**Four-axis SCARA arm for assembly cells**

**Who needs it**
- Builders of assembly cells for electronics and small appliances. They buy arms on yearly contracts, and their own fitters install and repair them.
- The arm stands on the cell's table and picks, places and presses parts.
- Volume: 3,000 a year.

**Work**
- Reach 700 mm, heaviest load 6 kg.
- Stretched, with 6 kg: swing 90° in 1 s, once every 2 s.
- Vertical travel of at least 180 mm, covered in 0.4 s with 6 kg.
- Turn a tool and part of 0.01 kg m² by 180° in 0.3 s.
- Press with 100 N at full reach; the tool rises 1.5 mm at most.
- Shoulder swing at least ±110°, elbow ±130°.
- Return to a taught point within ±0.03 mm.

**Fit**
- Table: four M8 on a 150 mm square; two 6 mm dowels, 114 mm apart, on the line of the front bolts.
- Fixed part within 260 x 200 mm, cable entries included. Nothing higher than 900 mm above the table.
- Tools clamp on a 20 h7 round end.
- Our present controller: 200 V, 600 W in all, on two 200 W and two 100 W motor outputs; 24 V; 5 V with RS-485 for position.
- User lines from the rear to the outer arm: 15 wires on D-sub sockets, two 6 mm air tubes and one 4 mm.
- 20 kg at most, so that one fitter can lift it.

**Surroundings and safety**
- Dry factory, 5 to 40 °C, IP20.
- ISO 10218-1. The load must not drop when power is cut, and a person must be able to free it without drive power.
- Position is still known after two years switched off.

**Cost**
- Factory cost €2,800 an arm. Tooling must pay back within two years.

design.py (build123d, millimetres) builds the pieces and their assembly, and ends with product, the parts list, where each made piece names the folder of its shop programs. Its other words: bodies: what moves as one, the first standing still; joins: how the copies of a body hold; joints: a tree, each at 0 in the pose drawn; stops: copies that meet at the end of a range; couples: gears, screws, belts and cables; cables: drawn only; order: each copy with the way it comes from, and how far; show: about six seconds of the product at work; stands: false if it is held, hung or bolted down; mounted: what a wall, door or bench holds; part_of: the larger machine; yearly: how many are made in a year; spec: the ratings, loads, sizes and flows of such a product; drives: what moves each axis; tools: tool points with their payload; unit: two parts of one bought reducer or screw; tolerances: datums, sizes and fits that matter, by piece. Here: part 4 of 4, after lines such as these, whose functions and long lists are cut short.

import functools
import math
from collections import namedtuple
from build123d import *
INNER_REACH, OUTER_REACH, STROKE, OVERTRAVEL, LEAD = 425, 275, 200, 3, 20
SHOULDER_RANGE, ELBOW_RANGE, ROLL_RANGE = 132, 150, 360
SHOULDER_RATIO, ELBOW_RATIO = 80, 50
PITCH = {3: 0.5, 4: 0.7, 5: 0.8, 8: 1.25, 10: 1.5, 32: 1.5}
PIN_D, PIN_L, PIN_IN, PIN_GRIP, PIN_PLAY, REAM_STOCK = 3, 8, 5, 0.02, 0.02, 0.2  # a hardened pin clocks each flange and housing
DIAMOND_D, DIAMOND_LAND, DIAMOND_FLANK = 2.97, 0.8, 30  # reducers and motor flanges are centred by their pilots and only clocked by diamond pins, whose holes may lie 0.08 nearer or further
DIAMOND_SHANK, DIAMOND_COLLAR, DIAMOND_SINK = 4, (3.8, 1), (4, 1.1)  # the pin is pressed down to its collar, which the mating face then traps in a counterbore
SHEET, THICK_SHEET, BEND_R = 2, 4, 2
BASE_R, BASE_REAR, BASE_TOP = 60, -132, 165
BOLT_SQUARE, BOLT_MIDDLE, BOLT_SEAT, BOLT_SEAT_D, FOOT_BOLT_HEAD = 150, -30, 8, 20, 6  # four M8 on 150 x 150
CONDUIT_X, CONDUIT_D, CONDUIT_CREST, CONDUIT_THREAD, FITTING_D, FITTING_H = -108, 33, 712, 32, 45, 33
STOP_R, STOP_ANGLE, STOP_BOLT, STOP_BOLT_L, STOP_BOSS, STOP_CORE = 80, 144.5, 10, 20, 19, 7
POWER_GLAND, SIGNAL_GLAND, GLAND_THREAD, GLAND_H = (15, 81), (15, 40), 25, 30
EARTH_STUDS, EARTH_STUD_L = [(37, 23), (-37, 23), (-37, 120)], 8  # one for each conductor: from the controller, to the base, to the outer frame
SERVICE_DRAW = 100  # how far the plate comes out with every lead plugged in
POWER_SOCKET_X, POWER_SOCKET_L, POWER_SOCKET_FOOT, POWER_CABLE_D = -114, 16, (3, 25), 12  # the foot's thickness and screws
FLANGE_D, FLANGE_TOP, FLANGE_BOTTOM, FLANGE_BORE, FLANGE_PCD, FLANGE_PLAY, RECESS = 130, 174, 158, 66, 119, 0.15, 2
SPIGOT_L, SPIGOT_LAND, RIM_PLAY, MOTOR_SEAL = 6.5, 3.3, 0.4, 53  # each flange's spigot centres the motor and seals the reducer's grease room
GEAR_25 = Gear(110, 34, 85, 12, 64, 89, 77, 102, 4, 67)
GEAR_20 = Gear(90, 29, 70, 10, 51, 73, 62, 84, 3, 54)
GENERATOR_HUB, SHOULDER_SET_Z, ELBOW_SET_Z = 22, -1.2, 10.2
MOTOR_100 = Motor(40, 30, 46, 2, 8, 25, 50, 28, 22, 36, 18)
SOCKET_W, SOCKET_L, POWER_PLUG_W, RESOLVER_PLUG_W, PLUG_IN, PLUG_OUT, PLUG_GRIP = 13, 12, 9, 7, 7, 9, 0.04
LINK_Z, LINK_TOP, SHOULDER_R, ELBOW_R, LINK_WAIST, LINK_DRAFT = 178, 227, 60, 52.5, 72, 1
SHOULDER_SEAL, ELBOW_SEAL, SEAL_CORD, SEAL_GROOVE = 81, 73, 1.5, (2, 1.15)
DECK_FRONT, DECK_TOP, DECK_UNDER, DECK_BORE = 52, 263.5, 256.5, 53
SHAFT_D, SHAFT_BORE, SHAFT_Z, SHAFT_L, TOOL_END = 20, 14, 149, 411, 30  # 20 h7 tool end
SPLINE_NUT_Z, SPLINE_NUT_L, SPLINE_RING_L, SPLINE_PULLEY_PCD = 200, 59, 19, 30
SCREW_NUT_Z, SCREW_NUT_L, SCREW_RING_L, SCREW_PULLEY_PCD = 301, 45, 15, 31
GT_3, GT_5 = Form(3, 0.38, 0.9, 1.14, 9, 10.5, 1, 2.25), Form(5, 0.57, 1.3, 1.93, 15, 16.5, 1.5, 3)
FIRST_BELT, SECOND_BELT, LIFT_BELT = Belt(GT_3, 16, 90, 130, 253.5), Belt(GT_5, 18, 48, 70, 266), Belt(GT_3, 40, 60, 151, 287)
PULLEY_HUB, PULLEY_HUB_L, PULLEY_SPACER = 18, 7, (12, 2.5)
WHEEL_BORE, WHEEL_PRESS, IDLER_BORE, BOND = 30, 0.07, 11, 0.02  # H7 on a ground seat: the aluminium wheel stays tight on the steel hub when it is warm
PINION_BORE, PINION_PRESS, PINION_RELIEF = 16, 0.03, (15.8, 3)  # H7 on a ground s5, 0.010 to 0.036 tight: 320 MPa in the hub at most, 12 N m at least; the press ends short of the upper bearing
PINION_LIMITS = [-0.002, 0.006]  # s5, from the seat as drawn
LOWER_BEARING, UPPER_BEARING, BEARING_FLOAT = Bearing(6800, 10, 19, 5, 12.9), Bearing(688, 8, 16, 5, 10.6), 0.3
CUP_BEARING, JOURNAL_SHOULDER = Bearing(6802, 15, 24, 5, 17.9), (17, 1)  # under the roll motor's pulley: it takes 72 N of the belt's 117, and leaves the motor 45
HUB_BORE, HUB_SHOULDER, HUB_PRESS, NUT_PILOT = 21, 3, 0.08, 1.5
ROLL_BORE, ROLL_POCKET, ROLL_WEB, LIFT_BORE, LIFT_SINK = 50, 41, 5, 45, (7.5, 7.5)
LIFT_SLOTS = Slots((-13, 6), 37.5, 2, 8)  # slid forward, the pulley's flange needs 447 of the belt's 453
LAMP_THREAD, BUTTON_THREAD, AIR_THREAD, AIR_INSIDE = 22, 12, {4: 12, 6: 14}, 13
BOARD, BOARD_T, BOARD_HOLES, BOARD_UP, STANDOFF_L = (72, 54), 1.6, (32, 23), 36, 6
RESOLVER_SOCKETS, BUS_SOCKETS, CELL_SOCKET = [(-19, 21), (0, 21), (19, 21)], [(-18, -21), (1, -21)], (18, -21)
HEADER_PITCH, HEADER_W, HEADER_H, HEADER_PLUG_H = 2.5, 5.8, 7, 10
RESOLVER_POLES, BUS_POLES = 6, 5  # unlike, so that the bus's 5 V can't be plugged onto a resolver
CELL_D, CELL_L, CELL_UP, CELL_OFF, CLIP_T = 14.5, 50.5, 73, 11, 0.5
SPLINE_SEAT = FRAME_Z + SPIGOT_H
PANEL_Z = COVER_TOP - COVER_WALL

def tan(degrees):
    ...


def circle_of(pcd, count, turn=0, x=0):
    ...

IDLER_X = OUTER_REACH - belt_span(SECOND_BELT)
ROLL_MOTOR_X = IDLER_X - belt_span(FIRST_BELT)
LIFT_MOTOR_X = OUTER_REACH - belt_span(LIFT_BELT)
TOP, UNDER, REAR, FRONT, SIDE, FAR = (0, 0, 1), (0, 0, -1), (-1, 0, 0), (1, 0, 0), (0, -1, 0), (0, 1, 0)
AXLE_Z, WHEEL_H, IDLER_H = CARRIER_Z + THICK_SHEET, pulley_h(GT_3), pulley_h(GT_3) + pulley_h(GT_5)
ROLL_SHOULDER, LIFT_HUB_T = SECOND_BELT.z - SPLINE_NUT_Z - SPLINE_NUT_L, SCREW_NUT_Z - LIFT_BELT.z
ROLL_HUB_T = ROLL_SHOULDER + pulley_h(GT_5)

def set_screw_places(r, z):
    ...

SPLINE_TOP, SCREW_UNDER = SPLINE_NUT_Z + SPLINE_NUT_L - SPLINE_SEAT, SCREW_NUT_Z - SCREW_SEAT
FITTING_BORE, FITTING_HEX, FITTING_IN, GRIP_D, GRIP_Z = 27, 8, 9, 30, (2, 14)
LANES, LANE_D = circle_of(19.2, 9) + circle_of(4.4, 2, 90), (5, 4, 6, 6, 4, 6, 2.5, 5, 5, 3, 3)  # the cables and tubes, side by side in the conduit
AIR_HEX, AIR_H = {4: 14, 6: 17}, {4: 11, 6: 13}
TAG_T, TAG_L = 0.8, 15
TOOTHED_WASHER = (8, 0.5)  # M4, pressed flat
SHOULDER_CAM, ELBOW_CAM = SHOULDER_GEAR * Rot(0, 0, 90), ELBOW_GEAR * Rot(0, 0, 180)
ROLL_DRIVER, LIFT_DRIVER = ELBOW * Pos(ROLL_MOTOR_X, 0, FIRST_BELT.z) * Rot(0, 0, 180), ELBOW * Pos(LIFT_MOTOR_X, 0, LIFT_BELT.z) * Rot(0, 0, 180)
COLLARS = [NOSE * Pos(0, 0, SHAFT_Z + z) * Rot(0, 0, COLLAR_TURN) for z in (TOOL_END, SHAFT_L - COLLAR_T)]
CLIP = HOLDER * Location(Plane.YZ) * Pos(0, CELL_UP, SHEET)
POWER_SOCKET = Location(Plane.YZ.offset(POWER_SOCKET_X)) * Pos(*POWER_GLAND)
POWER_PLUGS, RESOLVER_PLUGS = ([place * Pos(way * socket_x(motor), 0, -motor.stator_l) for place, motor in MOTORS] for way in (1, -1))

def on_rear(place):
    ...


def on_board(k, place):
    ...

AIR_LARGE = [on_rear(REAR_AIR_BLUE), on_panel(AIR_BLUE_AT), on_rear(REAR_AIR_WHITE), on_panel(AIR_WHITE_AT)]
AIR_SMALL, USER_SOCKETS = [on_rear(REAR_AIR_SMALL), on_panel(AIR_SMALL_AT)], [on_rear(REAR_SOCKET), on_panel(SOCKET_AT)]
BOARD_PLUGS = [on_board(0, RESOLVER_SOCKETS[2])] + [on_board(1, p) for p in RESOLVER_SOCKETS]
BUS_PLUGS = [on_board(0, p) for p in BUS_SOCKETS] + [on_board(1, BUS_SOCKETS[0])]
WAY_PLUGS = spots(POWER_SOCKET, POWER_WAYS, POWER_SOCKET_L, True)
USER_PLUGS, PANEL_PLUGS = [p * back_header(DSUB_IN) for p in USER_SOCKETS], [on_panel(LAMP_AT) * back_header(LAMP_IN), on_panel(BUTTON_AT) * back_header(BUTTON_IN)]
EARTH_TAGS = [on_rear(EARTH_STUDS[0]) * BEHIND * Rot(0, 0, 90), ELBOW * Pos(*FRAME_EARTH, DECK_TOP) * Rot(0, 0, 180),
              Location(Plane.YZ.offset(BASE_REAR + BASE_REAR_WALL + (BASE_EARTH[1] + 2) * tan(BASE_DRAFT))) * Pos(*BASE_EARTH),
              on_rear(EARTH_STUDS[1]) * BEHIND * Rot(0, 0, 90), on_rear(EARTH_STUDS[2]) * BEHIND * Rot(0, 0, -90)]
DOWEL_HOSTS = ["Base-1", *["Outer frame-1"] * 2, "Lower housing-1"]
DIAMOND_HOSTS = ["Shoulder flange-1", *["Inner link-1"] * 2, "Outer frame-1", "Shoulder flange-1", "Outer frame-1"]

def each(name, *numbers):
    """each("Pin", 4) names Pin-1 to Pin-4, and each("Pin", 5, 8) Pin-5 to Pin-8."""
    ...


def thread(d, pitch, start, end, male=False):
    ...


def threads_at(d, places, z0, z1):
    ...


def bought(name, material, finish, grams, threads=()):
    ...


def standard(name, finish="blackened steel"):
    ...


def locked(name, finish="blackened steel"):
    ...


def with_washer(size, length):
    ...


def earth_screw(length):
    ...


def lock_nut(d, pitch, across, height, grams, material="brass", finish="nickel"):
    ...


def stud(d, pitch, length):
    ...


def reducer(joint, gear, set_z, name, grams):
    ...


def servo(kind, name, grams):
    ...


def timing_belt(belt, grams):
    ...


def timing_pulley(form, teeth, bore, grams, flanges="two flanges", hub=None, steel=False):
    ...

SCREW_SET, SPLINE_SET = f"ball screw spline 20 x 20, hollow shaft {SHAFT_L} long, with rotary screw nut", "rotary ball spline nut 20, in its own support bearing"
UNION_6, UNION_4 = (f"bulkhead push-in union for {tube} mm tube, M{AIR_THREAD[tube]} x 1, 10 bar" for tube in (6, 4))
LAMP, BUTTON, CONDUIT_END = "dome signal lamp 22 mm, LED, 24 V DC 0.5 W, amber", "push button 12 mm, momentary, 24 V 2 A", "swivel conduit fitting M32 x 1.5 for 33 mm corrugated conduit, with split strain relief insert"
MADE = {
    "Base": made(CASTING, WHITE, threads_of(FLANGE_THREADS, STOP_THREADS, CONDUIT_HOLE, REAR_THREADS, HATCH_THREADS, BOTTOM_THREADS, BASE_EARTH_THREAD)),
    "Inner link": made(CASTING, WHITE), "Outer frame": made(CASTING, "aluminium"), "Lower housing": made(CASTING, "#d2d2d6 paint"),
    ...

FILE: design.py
BOUGHT = {
    **reducer("Shoulder", GEAR_25, SHOULDER_SET_Z, "strain wave reducer, hat type 25, 80 to 1, 63 N m, with crossed roller bearing", (205, 360, 430, 150, 175)),
    **reducer("Elbow", GEAR_20, ELBOW_SET_Z, "strain wave reducer, hat type 20, 50 to 1, 25 N m, with crossed roller bearing", (125, 230, 240, 95, 125)),
    **servo("Arm", "AC servo motor 200 V 200 W, 0.64 N m, 60 mm flange, with resolver and shaft seal", (250, 460, 290, 80)),
    **servo("Shaft", "AC servo motor 200 V 100 W, 0.32 N m, 40 mm flange, with resolver and 24 V 6 W brake", (110, 160, 110, 50, 220)),
    "Shaft": bought(SCREW_SET, "bearing steel", "bright steel", 470),
    "Screw nut": bought(SCREW_SET, "bearing steel", "bright steel", 255, threads_at(4, circle_of(SCREW_PULLEY_PCD, 4, 45), SCREW_UNDER, SCREW_UNDER + 8)),
    "Screw nut ring": bought(SCREW_SET, "bearing steel", "grey steel", 135),
    "Spline nut": bought(SPLINE_SET, "bearing steel", "blackened steel", 210, threads_at(4, circle_of(SPLINE_PULLEY_PCD, 4, 45), SPLINE_TOP, SPLINE_TOP - 9)),
    "Spline nut ring": bought(SPLINE_SET, "bearing steel", "grey steel", 120),
    "Roll motor pulley": timing_pulley(GT_3, FIRST_BELT.small, MOTOR_100.shaft, 18, hub=CUP_BEARING.bore, steel=True), "Idler wheel": timing_pulley(GT_3, FIRST_BELT.large, WHEEL_BORE, 165, "one flange"),
    "Idler pinion": timing_pulley(GT_5, SECOND_BELT.small, PINION_BORE, 51, "one flange", steel=True), "Roll pulley": timing_pulley(GT_5, SECOND_BELT.large, ROLL_BORE, 126),
    "Lift motor pulley": timing_pulley(GT_3, LIFT_BELT.small, MOTOR_100.shaft, 39, hub=PULLEY_HUB), "Lift pulley": timing_pulley(GT_3, LIFT_BELT.large, LIFT_BORE, 30),
    "First roll belt": timing_belt(FIRST_BELT, 10), "Second roll belt": timing_belt(SECOND_BELT, 22), "Lift belt": timing_belt(LIFT_BELT, 11),
    **{f"{which} bearing {side} ring": standard(f"BEARING {size.name}", "bright steel") for which, size in (("Lower", LOWER_BEARING), ("Upper", UPPER_BEARING), ("Cup", CUP_BEARING)) for side in ("inner", "outer")},
    "Dowel": bought(f"hardened dowel pin {PIN_D} m6 x {PIN_L}, steel, ISO 8734", "hardened steel, 60 HRC", "ground steel", 0.44),
    "Diamond pin": bought(f"hardened diamond locating pin, shank {PIN_D} m6 x {DIAMOND_SHANK}, collar {DIAMOND_COLLAR[0]} x {DIAMOND_COLLAR[1]}, head {DIAMOND_D}, {PIN_L} long, steel", "hardened steel, 60 HRC", "ground steel", 0.41),
    "Shoulder spline O-ring": standard(f"ORING {GEAR_25.seal}x1", "black rubber"), "Elbow spline O-ring": standard(f"ORING {GEAR_20.seal}x1", "black rubber"),
    "Shoulder link O-ring": standard(f"ORING {SHOULDER_SEAL}x{SEAL_CORD}", "black rubber"), "Elbow link O-ring": standard(f"ORING {ELBOW_SEAL}x{SEAL_CORD}", "black rubber"),
    "Shoulder spigot O-ring": standard(f"ORING {FLANGE_BORE - 2 * SEAL_CORD:g}x{SEAL_CORD}", "black rubber"), "Elbow spigot O-ring": standard(f"ORING {DECK_BORE - 2 * SEAL_CORD:g}x{SEAL_CORD}", "black rubber"),
    "Motor O-ring": standard(f"ORING {MOTOR_SEAL}x{SEAL_CORD}", "black rubber"),
    "Foot bolt": {**bought("low-head socket screw M8 with captive washer, its length to suit the table", "alloy steel", "zinc steel", 16, stud(8, PITCH[8], BOLT_SEAT)), "hosted": True},
    "Stop bolt": locked(f"ISO4762 M{STOP_BOLT}x{STOP_BOLT_L}", "grey steel"),
    "Flange screw": standard("ISO4762 M5x12"), "Shoulder spline screw": standard("ISO4762 M4x25"), "Shoulder ring screw": standard("ISO4762 M4x22", "zinc steel"),
    "Elbow spline screw": standard("ISO4762 M3x28"), "Elbow ring screw": with_washer(3, 18), "Motor flange screw": with_washer(4, 18), "Arm motor screw": with_washer(4, 12),
    "Tension screw": with_washer(4, 12), "Shaft motor screw": with_washer(4, 10), "Cup screw": with_washer(4, 12), "Axle screw": with_washer(4, 8), "Axle nut": standard("ISO7040 M8", "zinc steel"),
    "Housing screw": locked("ISO4762 M4x14", "zinc steel"), "Nut ring screw": locked("ISO4762 M4x14"), "Nut plate screw": locked("ISO4762 M4x16"),
    "Pulley screw": locked("ISO4762 M4x12"), "Collar screw": locked("ISO4762 M4x16"), "Bracket screw": locked("ISO4762 M4x10"),
    "Generator set screw": locked("ISO4026 M4x6"), "Pulley set screw": locked("ISO4026 M3x5"), "Journal set screw": locked("ISO4026 M3x3"), "Collar set screw": locked("ISO4026 M4x8"), "Link plate screw": locked("ISO10642 M4x12", "zinc steel"),
    **{name: standard(f"ISO7045 {size}", "zinc steel") for name, size in (("Board screw", "M3x6"), ("Power socket screw", "M3x6"), ("Clip screw", "M3x5"), ("Rear screw", "M4x8"), ("Panel screw", "M4x6"), ("Top screw", "M4x8"), ("Cover screw", "M4x10"))},
    "Side plate screw": standard("ISO10642 M3x8", "grey steel"), "Bottom plate screw": standard("ISO10642 M3x5", "grey steel"), "Rear nut": standard("ISO4032 M4", "zinc steel"),
    "Socket nut": standard("ISO4032 M3", "zinc steel"), "Bracket clinch nut": standard("CLINCH M3", "zinc steel"), "Panel clinch nut": standard("CLINCH M4", "zinc steel"),
    "Board standoff": bought("brass board spacer M3, 6 high, with a stud", "brass", "brass", 1.3, stud(3, 0.5, 6) + threads_at(3, [(0, 0)], STANDOFF_L, 0.8)),
    "Socket post": bought("D-sub jack post M3, 5 high", "brass", "nickel", 1.2, stud(3, 0.5, 6)),
    "Motor plug": bought("keyed motor plug, 6 poles, 250 V 7 A", "PA6", "white plastic", 3), **{name: bought("keyed signal plug, 6 poles, 30 V 1 A", "PA6", "black plastic", 2) for name in ("Resolver plug", "Signal plug")},
    "Power socket": bought("modular connector block for four motor plugs and two signal plugs, 250 V 7 A", "PA6", "black plastic", 26),
    "User plug": bought("keyed crimp plug 2.5 mm, 2 x 8 poles, 3 A", "PA6", "white plastic", 1.5),
    "Bus socket": bought(f"shrouded header XH 2.5 mm, {BUS_POLES} poles, 3 A", "PA6", "white plastic", 0.7), "Bus plug": bought(f"keyed crimp plug XH 2.5 mm, {BUS_POLES} poles, 3 A", "PA6", "white plastic", 0.6),
    "Board socket": bought(f"shrouded header XH 2.5 mm, {RESOLVER_POLES} poles, 3 A", "PA6", "white plastic", 0.8), "Cell socket": bought("shrouded header XH 2.5 mm, 2 poles, 3 A", "PA6", "white plastic", 0.3),
    "Board plug": bought(f"keyed crimp plug XH 2.5 mm, {RESOLVER_POLES} poles, 3 A", "PA6", "white plastic", 0.7), **{name: bought("keyed crimp plug XH 2.5 mm, 2 poles, 3 A", "PA6", "white plastic", 0.3) for name in ("Cell plug", "Panel plug")},
    "Lithium cell": bought("primary cell ER14505, 3.6 V, 2.6 Ah, with leads", "steel", "violet plastic", 18),
    "Cell clip": {**bought("spring clip for an AA cell", "spring steel", "nickel", 2), "flexible": True},
    "Earth tag": bought("ring terminal M4, 1.5 mm2", "copper", "tin", 1), "Earth screw": earth_screw(8), "Base earth screw": earth_screw(6),
    "Earth stud": bought(f"self-clinching stud M4 x {EARTH_STUD_L}, knurled under its head", "steel", "zinc steel", 0.9, [thread(4, PITCH[4], (0, 0, -SHEET), (0, 0, -EARTH_STUD_L), True)]),
    "Earth nut": bought("hex nut M4 with captive toothed lock washer", "steel", "zinc steel", 0.9, threads_at(4, [(0, 0)], 0, TOOTHED_WASHER[1] + 3.2)),
    "Cable gland": bought("cable gland M25 x 1.5, cable 9 to 17 mm, nylon, IP68", "PA6", "black plastic", 19, stud(GLAND_THREAD, 1.5, 9)), "Gland nut": lock_nut(GLAND_THREAD, 1.5, 32, 6, 3, "PA6", "black plastic"),
    "Conduit fitting": bought(CONDUIT_END, "PA6", "black plastic", 18, stud(CONDUIT_THREAD, 1.5, FITTING_IN)), "Conduit cap": bought(CONDUIT_END, "PA6", "black plastic", 13), "Harness grip": bought(CONDUIT_END, "rubber", "black rubber", 8),
    "Conduit nut": lock_nut(CONDUIT_THREAD, 1.5, 36, 4, 10),
    "Large air union": bought(UNION_6, "brass", "nickel", 22, stud(AIR_THREAD[6], 1, AIR_INSIDE)), "Large union nut": lock_nut(AIR_THREAD[6], 1, AIR_HEX[6], 4, 3),
    "Blue release ring": bought(UNION_6, "acetal", "#1f35b8 plastic", 0.4), "White release ring": bought(UNION_6, "acetal", "white plastic", 0.4),
    "Small air union": bought(UNION_4, "brass", "nickel", 16, stud(AIR_THREAD[4], 1, AIR_INSIDE)), "Small release ring": bought(UNION_4, "acetal", "#1f35b8 plastic", 0.3), "Small panel nut": lock_nut(AIR_THREAD[4], 1, 15, 2.5, 2),
    "User socket": bought("D-sub socket, 15 poles, 30 V 1 A, with a header at its back", "steel", "nickel", 9),
    "Lamp base": bought(LAMP, "PC", "light grey plastic", 12, stud(LAMP_THREAD, 1, 12)), "Lamp dome": bought(LAMP, "PC", "#f2561d plastic", 3), "Lamp nut": lock_nut(LAMP_THREAD, 1, 26, 2.5, 4),
    "Brake button": bought(BUTTON, "PA6", "black plastic", 4, stud(BUTTON_THREAD, 1, 12)), "Brake button cap": bought(BUTTON, "PA6", "white plastic", 0.5),
}


def arm_motor(k):
    return [f"Arm motor {part}-{k}" for part in ("housing", "stator", "resolver", "rotor")]


def shaft_motor(k):
    return [f"Shaft motor {part}-{k}" for part in ("housing", "stator", "resolver", "brake", "rotor")]


def hinge(name, on, moves, x, limit=None):
    return {"name": name, "type": "hinge", "on": on, "moves": moves, "at": [x, 0, LINK_TOP], "axis": [0, 0, 1], **({"range": [-limit, limit]} if limit else {})}


def put(copies, way=None, travel=None):
    step = {"put": [copies] if isinstance(copies, str) else copies}
    return {**step, "from": list(way), "travel": travel} if way else step


def group(name, *steps):
    return {"group": name, "steps": list(steps)}


def looped(copy):
    return {"put": [copy], "in_place": "threaded"}  # an endless belt, hung on one unit on the bench while its other end is free


def facing(place):
    """The way that a placed piece's +z points."""
    return [round(v, 6) for v in Plane(place).z_dir]


def set_screws(name, first, frame):
    return [put(f"{name}-{first + k}", facing(frame * p), 7) for k, p in enumerate(set_screw_places(0, 0))]


def arm_motor_unit(k, joint, tail, cam):
    nose = [-v for v in tail]
    return group(f"{joint} motor", put(f"{joint.title()} motor flange-1"), put(f"{joint.title()} spigot O-ring-1", nose, 6), put(f"Motor O-ring-{k}", tail, 6),
                 put(arm_motor(k), tail, 40), put(each("Arm motor screw", 4 * k - 3, 4 * k), tail, 110),
                 put(f"{joint.title()} wave generator-1", nose, 30), *set_screws("Generator set screw", 2 * k - 1, cam))


def motor_pulley(k, joint, screws, place):
    return [put(f"Pulley spacer-{k}", UNDER, 25), put(f"{joint} motor pulley-1", UNDER, 25), *set_screws(screws, 1, place)]


def board_sockets(k):
    return each("Board socket", 3 * k - 2, 3 * k) + each("Bus socket", 2 * k - 1, 2 * k) + [f"Cell socket-{k}"]


def board_unit(k, way):
    return [group(f"board {k}", put(f"Converter board-{k}"), put(board_sockets(k), way, 10)),
            put(each("Board standoff", 4 * k - 3, 4 * k), way, 12), put(f"@board {k}", way, 15), put(each("Board screw", 4 * k - 3, 4 * k), way, 12)]


def user_ports(k, outside):
    inside = [-v for v in outside]
    return [put([f"Large air union-{k}", f"Blue release ring-{k}"], outside, 20), put([f"Large air union-{k + 2}", f"White release ring-{k}"], outside, 20),
            put([f"Small air union-{k}", f"Small release ring-{k}"], outside, 20), put([f"Large union nut-{k}", f"Large union nut-{k + 2}", f"Small panel nut-{k}"], inside, 16),
            put(f"User socket-{k}", outside, 15), put(each("Socket post", 2 * k - 1, 2 * k), outside, 12), put(each("Socket nut", 2 * k - 1, 2 * k), inside, 12), put(f"User plug-{k}", inside, 10)]


ORDER = [
    put("Base-1"), put("Dowel-1", TOP, 10), put(each("Stop bolt", 2), TOP, 25), put("Earth tag-3", FRONT, 10), put("Base earth screw-1", FRONT, 10),
    arm_motor_unit(1, "shoulder", UNDER, SHOULDER_CAM), group("flange", put("Shoulder flange-1"), put("Diamond pin-1", TOP, 10), put("Diamond pin-5", UNDER, 10)),
    group("shoulder", put(["Shoulder inner ring-1", "Shoulder outer ring-1", "Shoulder flexspline-1"]), put("Shoulder spline O-ring-2", UNDER, 20), put("Shoulder circular spline-1", UNDER, 20),
          put("Shoulder spline O-ring-1", UNDER, 10), put("@flange", UNDER, 15), put(each("Shoulder spline screw", 16), UNDER, 40), put("@shoulder motor", UNDER, 40), put(each("Motor flange screw", 4), UNDER, 120)),
    put("@shoulder", TOP, 130), put(each("Flange screw", 6), TOP, 50),
    group("inner link", put("Inner link-1"), put("Diamond pin-2", UNDER, 40), put("Diamond pin-3", TOP, 10), put("Stop bolt-3", UNDER, 25), put("Shoulder link O-ring-1", UNDER, 40), put("Elbow link O-ring-1", TOP, 15),
          put(["Elbow inner ring-1", "Elbow outer ring-1", "Elbow flexspline-1"], TOP, 15), put(each("Elbow ring screw", 12), UNDER, 65), put("Link plate-1", UNDER, 20), put(each("Link plate screw", 16), UNDER, 15)),
    put("@inner link", TOP, 50), put(each("Shoulder ring screw", 12), TOP, 40),
    group("frame", put("Outer frame-1"), put("Diamond pin-4", UNDER, 25), put(["Diamond pin-6", *each("Dowel", 2, 3)], TOP, 10)),
    put("Elbow spline O-ring-2", TOP, 15), put("Elbow circular spline-1", TOP, 15), put("Elbow spline O-ring-1", TOP, 10), put("@frame", TOP, 30), put(each("Elbow spline screw", 16), TOP, 70),
    arm_motor_unit(2, "elbow", TOP, ELBOW_CAM), put("@elbow motor", TOP, 70), put(each("Motor flange screw", 5, 8), TOP, 120), put("Earth tag-2", TOP, 40), put("Earth screw-1", TOP, 45),
    group("spline nut", put("Lower housing-1"), put("Dowel-4", TOP, 10), put(["Spline nut ring-1", "Spline nut-1"], TOP, 50), put(each("Nut ring screw", 6), TOP, 30)),
    put("@spline nut", UNDER, 30), put(each("Housing screw", 4), UNDER, 45),
    group("double pulley", put("Idler hub-1"), put("Idler pinion-1", TOP, 20), put("Idler wheel-1", UNDER, 15),
          put(["Lower bearing inner ring-1", "Lower bearing outer ring-1"], UNDER, 10), put(["Upper bearing inner ring-1", "Upper bearing outer ring-1"], TOP, 10)),
    group("idler", put("Idler carrier-1"), put("Idler axle-1", TOP, 20), put("Axle nut-1", UNDER, 15), put("@double pulley", TOP, 40), put("Axle screw-1", TOP, 15)),
    put("@idler", TOP, 75),
    group("roll motor", put(shaft_motor(1)), *motor_pulley(1, "Roll", "Journal set screw", ROLL_DRIVER), put(["Cup bearing inner ring-1", "Cup bearing outer ring-1"], UNDER, 10)),
    group("roll drive", put("Roll motor plate-1"), put("Bearing cup-1", TOP, 30), looped("First roll belt-1"), put("@roll motor", TOP, 30), put(each("Cup screw", 2), TOP, 110)),
    put("@roll drive", TOP, 70),  # its belt slides down onto the idler's wheel
    group("roll pulley", put("Roll hub-1"), put("Roll pulley-1", TOP, 25), looped("Second roll belt-1")),
    put("@roll pulley", TOP, 60), put(each("Pulley screw", 4), TOP, 60),  # its belt lies inside the flanges, and slides down onto the idler's pinion
    put(each("Tension screw", 4), TOP, 70), put(each("Tension screw", 5, 8), TOP, 115),
    group("lift pulley", put("Lift hub-1"), put("Lift pulley-1", UNDER, 20)),
    group("screw nut", put(["Shaft-1", "Screw nut-1", "Screw nut ring-1"]), put("Screw nut plate-1", UNDER, 180), put(each("Nut ring screw", 7, 12), TOP, 30), put("@lift pulley", UNDER, 155), put(each("Pulley screw", 5, 8), UNDER, 20),
          looped("Lift belt-1")),
    put("@screw nut", TOP, 170), put(each("Nut plate screw", 4), TOP, 35),
    group("lift motor", put(shaft_motor(2)), put("Lift motor plate-1", UNDER, 35), put(each("Shaft motor screw", 2), TOP, 110), *motor_pulley(2, "Lift", "Pulley set screw", LIFT_DRIVER)),
    {"put": ["@lift motor"], "path": [[LIFT_SLOTS.slack, 0, 0], [0, 0, 45]]}, put(each("Tension screw", 9, 12), TOP, 115),  # down into the slack belt, then drawn back
    put("Stop collar-1", UNDER, 45), put("Stop collar-2", TOP, 15), put(each("Collar screw", 2) + each("Collar set screw", 2), facing(COLLARS[0] * Location(Plane.XZ)), 30),
    *board_unit(2, TOP), put(each("Motor plug", 2, 4) + each("Resolver plug", 2, 4) + each("Board plug", 2, 4) + ["Bus plug-3"], TOP, 12),
    put(each("Panel bracket", 2), TOP, 30), put(each("Bracket screw", 4), TOP, 20),
    group("user panel", put("User panel-1"), put(each("Panel clinch nut", 4), UNDER, 5), put(each("Panel clinch nut", 5, 6), SIDE, 5), put(each("Panel clinch nut", 7, 8), FAR, 5),
          put(["Conduit fitting-2", "Harness grip-2", "Conduit cap-2"], TOP, 15), put("Conduit nut-1", UNDER, 15), *user_ports(2, TOP),
          put(["Lamp base-1", "Lamp dome-1"], TOP, 25), put("Lamp nut-1", UNDER, 25), put(["Brake button-1", "Brake button cap-1"], TOP, 25), put("Small panel nut-3", UNDER, 22), put(each("Panel plug", 2), UNDER, 10)),
    put("@user panel", TOP, 30), put(each("Panel screw", 2), FAR, 12), put(each("Panel screw", 3, 4), SIDE, 12),
    put(["Conduit fitting-1", "Harness grip-1", "Conduit cap-1"], TOP, 15), put(["Motor plug-1", "Resolver plug-1"], UNDER, 12),
    group("base electronics", put("Board bracket-1"), put(each("Bracket clinch nut", 5), FAR, 5), put("Power socket-1", FAR, 10), put(each("Power socket screw", 2), FAR, 12),
          *board_unit(1, SIDE), put("Cell clip-1", SIDE, 10), put("Clip screw-1", SIDE, 20)),
    group("connector plate", put("Connector plate-1"), put(each("Earth stud", 3), REAR, 10), put(each("Cable gland", 2), REAR, 15), put(each("Gland nut", 2), FRONT, 12), *user_ports(1, REAR), put("@base electronics", FRONT, 20),
          put(each("Rear screw", 7, 8), REAR, 12), put(each("Rear nut", 2), FRONT, 10), put(["Earth tag-1", *each("Earth tag", 4, 5)], FRONT, 10), put(each("Earth nut", 3), FRONT, 10),
          put(each("Motor plug", 5, 8) + each("Signal plug", 2), FRONT, 12)),
    put("@connector plate", REAR, SERVICE_DRAW), put(each("Rear screw", 6), REAR, 12), put(each("Bus plug", 2) + ["Board plug-1", "Cell plug-1"], SIDE, 10), {"put": ["Lithium cell-1"], "path": [[0, -20, 0], [-25, 0, 0], [0, -35, 0]]},
    put("Side plate-1", SIDE, 10), put(each("Side plate screw", 4), SIDE, 12), put("Bottom plate-1", UNDER, 10), put(each("Bottom plate screw", 4), UNDER, 10),
    put("Cover-1", TOP, 330),  # it hangs on the conduit from before the harness is pulled in, and slides down it now
    put(each("Cover screw", 4), TOP, 135), put(each("Top screw", 4), TOP, 15), put(each("Foot bolt", 4), TOP, 20),
]


def mouth(place, z, x=0, y=0):
    """A point of a placed piece."""
    return (place * Pos(x, y, z)).position


def run(body, d, *corners):
    """A cable's way along straight runs, each corner rounded to a little over three diameters."""
    points = [Vector(p) for p in corners]
    ways = [(b - a).normalized() for a, b in zip(points, points[1:])]
    marks = [(points[0], ways[0])]
    for corner, a, b in zip(points[1:], ways, ways[1:]):
        cut = 3.2 * d * tan(a.get_angle(b) / 2)
        marks += [(corner - a * cut, a), (corner + b * cut, b)]
    marks.append((points[-1], ways[-1]))
    return [[body, [round(v, 2) for v in p], [round(v, 4) for v in way]] for p, way in marks]


def arch(x, y):
    """Through the conduit, x and y off its middle at the base."""
    spring = PANEL_Z + FITTING_H
    return [["base", [CONDUIT_X + x, y, spring], [0, 0, 1]], ["inner link", [(CONDUIT_X + INNER_REACH) / 2, y, CONDUIT_CREST - x], [1, 0, 0]]]


def local(body, d, finish, *corners):
    return {"d": d, "finish": finish, "through": run(body, d, *corners)}


def linked(lane, finish, below, above):
    """From the base to the outer link. below: its corners up to the one under the conduit, given by its height alone; above: likewise, from the conduit on."""
    (x, y), d = LANES[lane], LANE_D[lane]
    lower = [*below[:-1], (CONDUIT_X + x, y, below[-1]), (CONDUIT_X + x, y, BASE_TOP + FITTING_H)]
    upper = [(INNER_REACH - x, y, PANEL_Z + FITTING_H), (INNER_REACH - x, y, above[0]), *above[1:]]
    return {"d": d, "finish": finish, "through": run("base", d, *lower) + arch(x, y) + run("outer link", d, *upper)}


def arm(x, y, z):
    return INNER_REACH + x, y, z


def lead(place, z, reach, x=0, y=0):
    """The corner in front of a terminal, and the terminal."""
    return [mouth(place, z + math.copysign(reach, z), x, y), mouth(place, z, x, y)]


def to_plug(plug, reach):
    return lead(plug, -PLUG_OUT + 3, reach)


def to_header(plug, reach, x=0):
    return lead(plug, HEADER_PLUG_H, reach, x)


def to_union(union, reach):
    return lead(union, -2, reach)  # pushed home


def to_tag(k, reach):
    return [mouth(EARTH_TAGS[k], 2, TAG_L + reach), mouth(EARTH_TAGS[k], 2, TAG_L)]


def from_way(k, reach):
    return to_plug(WAY_PLUGS[k], reach)[::-1]

def from_cell(end, reach):
    return lead(CLIP * Pos(0, 0, CELL_OFF) * Rot(0, 90 * end, 0), CELL_L / 2, reach)[::-1]


MOTOR_LEAD, SIGNAL_LEAD, EARTH_LEAD = "orange plastic", "grey plastic", "#5fae2e plastic"
SHEATH_END = -12  # of the signal cable, behind its gland

# Supply, all from the controller's cabinet, whose two-channel stop circuit cuts the motor rail and the brake rail. The power cable passes its gland
# and ends in the power socket; the harness plugs in there and at each unit, so that either is changed without the other:
#   motors   3 x 200 V from four servo amplifiers: shoulder and elbow 1.6 A (5 A peak), lift and roll 1 A (3 A peak); 0.5 mm2 cores, 7 A plugs; ways 1 to 4
#   brakes   24 V, 2 x 0.25 A, from the brake outputs through a diode each, on two more cores of the lift and roll motor cables
#   release  24 V, 0.5 A, fused, taken ahead of the stop circuit; out and back on way 6 through the button, then through a diode to each brake,
#            so that the button frees the shaft with the drives cut, and without the controller's program
#   lamp     24 V, 0.02 A, from the motor contactor's auxiliary contact; way 5
#   signals  5 V, 0.3 A, and an RS-485 pair, clamped on each board; signal gland to a five-pole plug on the base's board, and on to the outer link's board
#   resolvers  shoulder on the base's board; elbow, roll and lift on the outer link's board; six cores each, on six-pole plugs
#   backup   3.6 V cell on the base's board, through a 0.1 A fuse and a blocking diode, passed on with the signals; 90 uA for both boards.
#            The boards count on at 1000 samples a second (good to 15000 rpm) until the motors have coasted to rest, and flag the count invalid if a quadrant is skipped.
#            Should the count be lost, shoulder, elbow and lift are set on their hard stops and the roll by the shaft's flat, and the resolvers give the rest
#   earth    power socket to its stud on the connector plate; from a stud each to the base and to the outer frame; one wire a tag, one tag a stud or screw, each under a toothed washer;
#            a core to each motor; the user panel through its clinch nuts and plated brackets
# Every lead and tube from the connector plate into the base or the conduit lies in a service loop, which lets the plate out by SERVICE_DRAW, clear of its bracket
CABLES = [
    {"d": CONDUIT_D, "finish": "black plastic", "through": [["base", [CONDUIT_X, 0, BASE_TOP + 16], [0, 0, 1]], *arch(0, 0), ["outer link", [INNER_REACH, 0, PANEL_Z + FITTING_H], [0, 0, -1]], ["outer link", [INNER_REACH, 0, PANEL_Z + 16], [0, 0, -1]]]},
    local("base", POWER_CABLE_D, "black plastic", mouth(on_rear(POWER_GLAND), GLAND_H), mouth(POWER_SOCKET, 5)),
    local("base", POWER_CABLE_D, "black plastic", *[mouth(on_rear(SIGNAL_GLAND), z) for z in (GLAND_H, SHEATH_END)]),
    local("base", 5, MOTOR_LEAD, *from_way(0, 20), (-22, -34, 84), (-30, -2, 9), *to_plug(POWER_PLUGS[0], 31)),
    linked(0, MOTOR_LEAD, [*from_way(1, 11), (-37, -9, 105), (-69, -27, 124), 147], [399, *to_plug(POWER_PLUGS[1], 9)]),
    linked(7, MOTOR_LEAD, [*from_way(2, 35), (-41, 36, 15), (-50, -40, 95), 145], [394, *to_plug(POWER_PLUGS[2], 12)]),
    linked(8, MOTOR_LEAD, [*from_way(3, 65), (-105, 33, 15), (-72, 38, 80), 141], [388, arm(14, -20, 381), *to_plug(POWER_PLUGS[3], 20)]),
    linked(9, SIGNAL_LEAD, [*from_way(4, 32), (-70, 48, 98), (-88, 47, 134), 145], [397, arm(35, 4, 375), *to_header(PANEL_PLUGS[0], 5)]),
    linked(10, SIGNAL_LEAD, [*from_way(5, 12), (-60, 42, 132), (-72, 24, 140), 147], [373, *to_header(PANEL_PLUGS[1], 9)]),
    local("base", 2.5, EARTH_LEAD, *[mouth(POWER_SOCKET, 3, SOCKET_W + out) for out in (0, 9)], *to_tag(0, 9)),
    local("base", 2.5, EARTH_LEAD, *to_tag(3, 16)[::-1], (-111, -41, 42), (-57, -9, 18), *to_tag(2, 17)),
    linked(6, EARTH_LEAD, [*to_tag(4, 41)[::-1], (-63, -15, 71), (-96, -40, 80), 157], [402, arm(1, -41, 348), *to_tag(1, 11)]),
    local("base", 4, SIGNAL_LEAD, *lead(on_rear(SIGNAL_GLAND), SHEATH_END, 16)[::-1], (-108, -9, 11), (-100, -37, 47), *to_header(BUS_PLUGS[0], 15)),
    linked(1, SIGNAL_LEAD, [*to_header(BUS_PLUGS[1], 20)[::-1], (-62, -41, 62), (-32, -29, 87), 155], [385, arm(121, -39, 347), *to_header(BUS_PLUGS[2], 14)]),
    local("base", 3.5, SIGNAL_LEAD, *to_header(BOARD_PLUGS[0], 39)[::-1], (-39, 11, 10), (-78, 45, 18), *to_plug(RESOLVER_PLUGS[0], 12)),
    local("outer link", 3.5, SIGNAL_LEAD, *to_plug(RESOLVER_PLUGS[1], 16)[::-1], arm(103, -37, 382), *to_header(BOARD_PLUGS[1], 12)),
    local("outer link", 3.5, SIGNAL_LEAD, *to_plug(RESOLVER_PLUGS[2], 18)[::-1], arm(127, 35, 339), *to_header(BOARD_PLUGS[2], 15)),
    local("outer link", 3.5, SIGNAL_LEAD, *to_plug(RESOLVER_PLUGS[3], 18)[::-1], *to_header(BOARD_PLUGS[3], 34)),
    local("base", 2, "red plastic", *from_cell(1, 9), (-81, -29, 41), *to_header(on_board(0, CELL_SOCKET), 8, -HEADER_PITCH / 2)),
    local("base", 2, "black plastic", *from_cell(-1, 8), (-70, -29, 101), *to_header(on_board(0, CELL_SOCKET), 10, HEADER_PITCH / 2)),
    linked(2, SIGNAL_LEAD, [*to_header(USER_PLUGS[0], 76)[::-1], (-23, 17, 45), (-48, 37, 125), 147], [383, *to_header(USER_PLUGS[1], 21)]),
    linked(5, "blue plastic", [*to_union(AIR_LARGE[0], 16)[::-1], (-43, 13, 122), (-56, 5, 60), 153], [382, *to_union(AIR_LARGE[1], 36)]),
    linked(3, "white plastic", [*to_union(AIR_LARGE[2], 66)[::-1], (-39, 49, 47), (-83, -6, 71), 149], [387, *to_union(AIR_LARGE[3], 34)]),
    linked(4, "blue plastic", [*to_union(AIR_SMALL[0], 13)[::-1], (-72, 15, 137), (-107, 24, 88), 145], [393, *to_union(AIR_SMALL[1], 27)]),
]

product = {
    "name": "Four-axis SCARA robot arm, 700 mm, 6 kg",
    "yearly": 3000,
    "pieces": {**{name: {"folder": name.lower().replace(" ", "_"), **piece} for name, piece in MADE.items()}, **BOUGHT},
    "bodies": {
        "base": ["Base-1"],
        "shoulder rotor": ["Arm motor rotor-1", "Shoulder wave generator-1", *each("Generator set screw", 2)],
        "inner link": ["Inner link-1", "Link plate-1", *each("Link plate screw", 16), *each("Diamond pin", 2, 3), "Stop bolt-3", "Shoulder outer ring-1", "Shoulder flexspline-1", "Shoulder link O-ring-1", *each("Shoulder ring screw", 12),
                       "Elbow outer ring-1", "Elbow flexspline-1", "Elbow link O-ring-1", *each("Elbow ring screw", 12)],
        "outer link": ["Outer frame-1", "Diamond pin-4", "Diamond pin-6", *each("Dowel", 2, 4), "Cover-1", *each("Cover screw", 4), *each("Top screw", 4), "Elbow circular spline-1", "Elbow inner ring-1", *each("Elbow spline O-ring", 2), *each("Elbow spline screw", 16),
                       "Elbow motor flange-1", "Elbow spigot O-ring-1", "Motor O-ring-2", *each("Motor flange screw", 5, 8), *arm_motor(2)[:-1], *each("Arm motor screw", 5, 8), "Lower housing-1", *each("Housing screw", 4),
                       "Spline nut ring-1", "Screw nut ring-1", *each("Nut ring screw", 12), "Screw nut plate-1", *each("Nut plate screw", 4),
                       "Idler carrier-1", "Idler axle-1", "Axle nut-1", "Axle screw-1", "Lower bearing inner ring-1", "Upper bearing inner ring-1", *each("Tension screw", 12),
                       "Roll motor plate-1", "Lift motor plate-1", *shaft_motor(1)[:-1], *shaft_motor(2)[:-1], *each("Shaft motor screw", 2), *each("Cup screw", 2), "Bearing cup-1", "Cup bearing outer ring-1",
                       "First roll belt-1", "Second roll belt-1", "Lift belt-1",
                       *each("Motor plug", 2, 4), *each("Resolver plug", 2, 4), *each("Board standoff", 5, 8), "Converter board-2", *each("Board screw", 5, 8),
                       *board_sockets(2), *each("Board plug", 2, 4), "Bus plug-3", "Earth tag-2", "Earth screw-1", *each("Panel bracket", 2), *each("Bracket screw", 4),
                       "User panel-1", *each("Panel clinch nut", 8), *each("Socket nut", 3, 4), *each("Panel screw", 4), "Conduit fitting-2", "Conduit cap-2", "Harness grip-2", "Conduit nut-1", "Large air union-2", "Large air union-4", "Blue release ring-2", "White release ring-2",
                       "Large union nut-2", "Large union nut-4", "Small air union-2", "Small release ring-2", *each("Small panel nut", 2, 3), "User socket-2", *each("Socket post", 3, 4),
                       "Lamp base-1", "Lamp dome-1", "Lamp nut-1", "Brake button-1", "Brake button cap-1", "User plug-2", *each("Panel plug", 2)],
        "elbow rotor": ["Arm motor rotor-2", "Elbow wave generator-1", *each("Generator set screw", 3, 4)],
        "spline nut": ["Spline nut-1", "Roll hub-1", "Roll pulley-1", *each("Pulley screw", 4)],
        "shaft": ["Shaft-1", *each("Stop collar", 2), *each("Collar screw", 2), *each("Collar set screw", 2)],
        "idler": ["Idler hub-1", "Idler pinion-1", "Idler wheel-1", "Lower bearing outer ring-1", "Upper bearing outer ring-1"],
        "roll rotor": ["Shaft motor rotor-1", "Pulley spacer-1", "Roll motor pulley-1", *each("Journal set screw", 2), "Cup bearing inner ring-1"],
        "screw nut": ["Screw nut-1", "Lift hub-1", "Lift pulley-1", *each("Pulley screw", 5, 8)],
        "lift rotor": ["Shaft motor rotor-2", "Pulley spacer-2", "Lift motor pulley-1", *each("Pulley set screw", 2)],
    },
    "joins": [["Idler pinion-1", "Idler hub-1", "press"], ["Idler wheel-1", "Idler hub-1", "press"], ["Roll pulley-1", "Roll hub-1", "press"], ["Lift pulley-1", "Lift hub-1", "press"],
              ["Lower bearing outer ring-1", "Idler hub-1", "glue"], ["Upper bearing outer ring-1", "Idler pinion-1", "glue"], ["Cup bearing inner ring-1", "Roll motor pulley-1", "glue"],  # with retaining compound
              *[[pin, host, "press"] for pin, host in zip(each("Dowel", 4) + each("Diamond pin", 6), DOWEL_HOSTS + DIAMOND_HOSTS)], *[[pin, "Connector plate-1", "press"] for pin in each("Earth stud", 3)],
              *[[collar, "Shaft-1", "clamp"] for collar in each("Stop collar", 2)], ["Lithium cell-1", "Cell clip-1", "clamp"],
              *[[nut, "User panel-1", "press"] for nut in each("Panel clinch nut", 8)], *[[nut, "Board bracket-1", "press"] for nut in each("Bracket clinch nut", 5)],
              *[[plug, motor, "press"] for kind in ("Motor plug", "Resolver plug") for plug, motor in zip(each(kind, 4), each("Arm motor housing", 2) + each("Shaft motor housing", 2))],  # they also latch
              *[[plug, "Power socket-1", "press"] for plug in each("Motor plug", 5, 8) + each("Signal plug", 2)],
              *[[plug, socket, "press"] for plug, socket in zip(each("User plug", 2) + each("Panel plug", 2), each("User socket", 2) + ["Lamp base-1", "Brake button-1"])],
              *[[socket, f"Converter board-{k}", "solder"] for k in (1, 2) for socket in board_sockets(k)],
              *[[plug, socket, "press"] for plug, socket in zip(each("Board plug", 4) + each("Bus plug", 3), each("Board socket", 3, 6) + each("Bus socket", 3))], ["Cell plug-1", "Cell socket-1", "press"]],
    "joints": [
        hinge("shoulder", "base", "inner link", 0, SHOULDER_RANGE),
        hinge("elbow", "inner link", "outer link", INNER_REACH, ELBOW_RANGE),
        hinge("roll", "outer link", "spline nut", INNER_REACH + OUTER_REACH, ROLL_RANGE),
        {"name": "lift", "type": "slide", "on": "spline nut", "moves": "shaft", "at": [INNER_REACH + OUTER_REACH, 0, SPLINE_SEAT], "axis": [0, 0, 1], "range": [-STROKE - OVERTRAVEL, 0]},  # the controller uses the 200 stroke, and the lower collar lands 10 above it
        hinge("shoulder rotor", "base", "shoulder rotor", 0),
        hinge("elbow rotor", "outer link", "elbow rotor", INNER_REACH),
        hinge("idler", "outer link", "idler", INNER_REACH + IDLER_X),
        hinge("roll rotor", "outer link", "roll rotor", INNER_REACH + ROLL_MOTOR_X),
        hinge("screw nut", "outer link", "screw nut", INNER_REACH + OUTER_REACH),
        hinge("lift rotor", "outer link", "lift rotor", INNER_REACH + LIFT_MOTOR_X),
    ],
    "stops": [{"joint": "lift", "at": -STROKE - OVERTRAVEL, "between": ["Stop collar-2", "Screw nut-1"]}],
    "couples": [
        {"follows": "shoulder rotor", "drive": "shoulder", "ratio": -SHOULDER_RATIO, "between": ["Shoulder wave generator-1", "Shoulder flexspline-1"], "unit": True},
        {"follows": "elbow rotor", "drive": "elbow", "ratio": ELBOW_RATIO, "between": ["Elbow wave generator-1", "Elbow flexspline-1"], "unit": True},
        {"follows": "idler", "drive": "roll", "between": ["Idler pinion-1", "Roll pulley-1"], "belt": "Second roll belt-1"},
        {"follows": "roll rotor", "drive": "idler", "between": ["Roll motor pulley-1", "Idler wheel-1"], "belt": "First roll belt-1"},  # both stages together 15 to 1
        {"follows": "screw nut", "drive": "lift", "ratio": -360 / LEAD, "between": ["Screw nut-1", "Shaft-1"], "unit": True},  # the lift motor also turns it 1 to 1 with the roll, to keep the height
        {"follows": "lift rotor", "drive": "screw nut", "between": ["Lift motor pulley-1", "Lift pulley-1"], "belt": "Lift belt-1"},
    ],
    "drives": [
        {"joint": "shoulder", "by": ["Arm motor stator-1", "Arm motor rotor-1"], "rated": 41, "peak": 122, "speed": 372},
        {"joint": "elbow", "by": ["Arm motor stator-2", "Arm motor rotor-2"], "rated": 25, "peak": 56, "speed": 604},  # the amplifier holds the peak to the reducer's limit
        {"joint": "lift", "by": ["Shaft motor stator-2", "Shaft motor rotor-2"], "rated": 135, "peak": 400, "speed": 1100, "brake": True, "with": "roll"},
        {"joint": "roll", "by": ["Shaft motor stator-1", "Shaft motor rotor-1"], "rated": 4.4, "peak": 13, "speed": 2000, "brake": True},
    ],
    "tools": [{"on": "Shaft-1", "at": [INNER_REACH + OUTER_REACH, 0, SHAFT_Z], "payload_kg": 6}],
    "tolerances": {  # the press seats that carry the roll's torque
        "Idler hub": {"features": [{"at": [(WHEEL_BORE + WHEEL_PRESS) / 2, 0, WHEEL_H / 2], "size": "h6", "ra": 0.4},
                                   {"at": [(PINION_BORE + PINION_PRESS) / 2, 0, IDLER_H / 2], "size": PINION_LIMITS, "ra": 0.4}]},
        "Roll hub": {"features": [{"at": [(ROLL_BORE + HUB_PRESS) / 2, 0, (ROLL_SHOULDER + ROLL_HUB_T) / 2], "size": "h7"}]},
    },
    "cables": CABLES,
    "order": ORDER,
    "show": [
        {"move": {"shoulder": -55, "elbow": -70, "roll": 125}, "seconds": 1.2},
        {"move": {"lift": -135}, "seconds": 0.5},
        {"move": {"lift": -10}, "seconds": 0.5},
        {"move": {"shoulder": 40, "elbow": 95, "roll": -240}, "seconds": 1.7},
        {"move": {"lift": -135}, "seconds": 0.5},
        {"move": {"lift": 0}, "seconds": 0.5},
        {"move": {"shoulder": 0, "elbow": 0, "roll": 0}, "seconds": 1.2},
    ],
    "stands": False,
    "mounted": ["Base-1"],
    "part_of": "assembly cell",  # the arm is sold alone; only its foot bolts go into the cell's table
    "spec": {"grams": 18000, "volts": 200, "watts": 600, "ip": 20,
             "loads": [{"on": "Shaft-1", "newtons": 100, "way": [0, 0, 1], "at": [INNER_REACH + OUTER_REACH, 0, SHAFT_Z]}]},  # insertion force
}
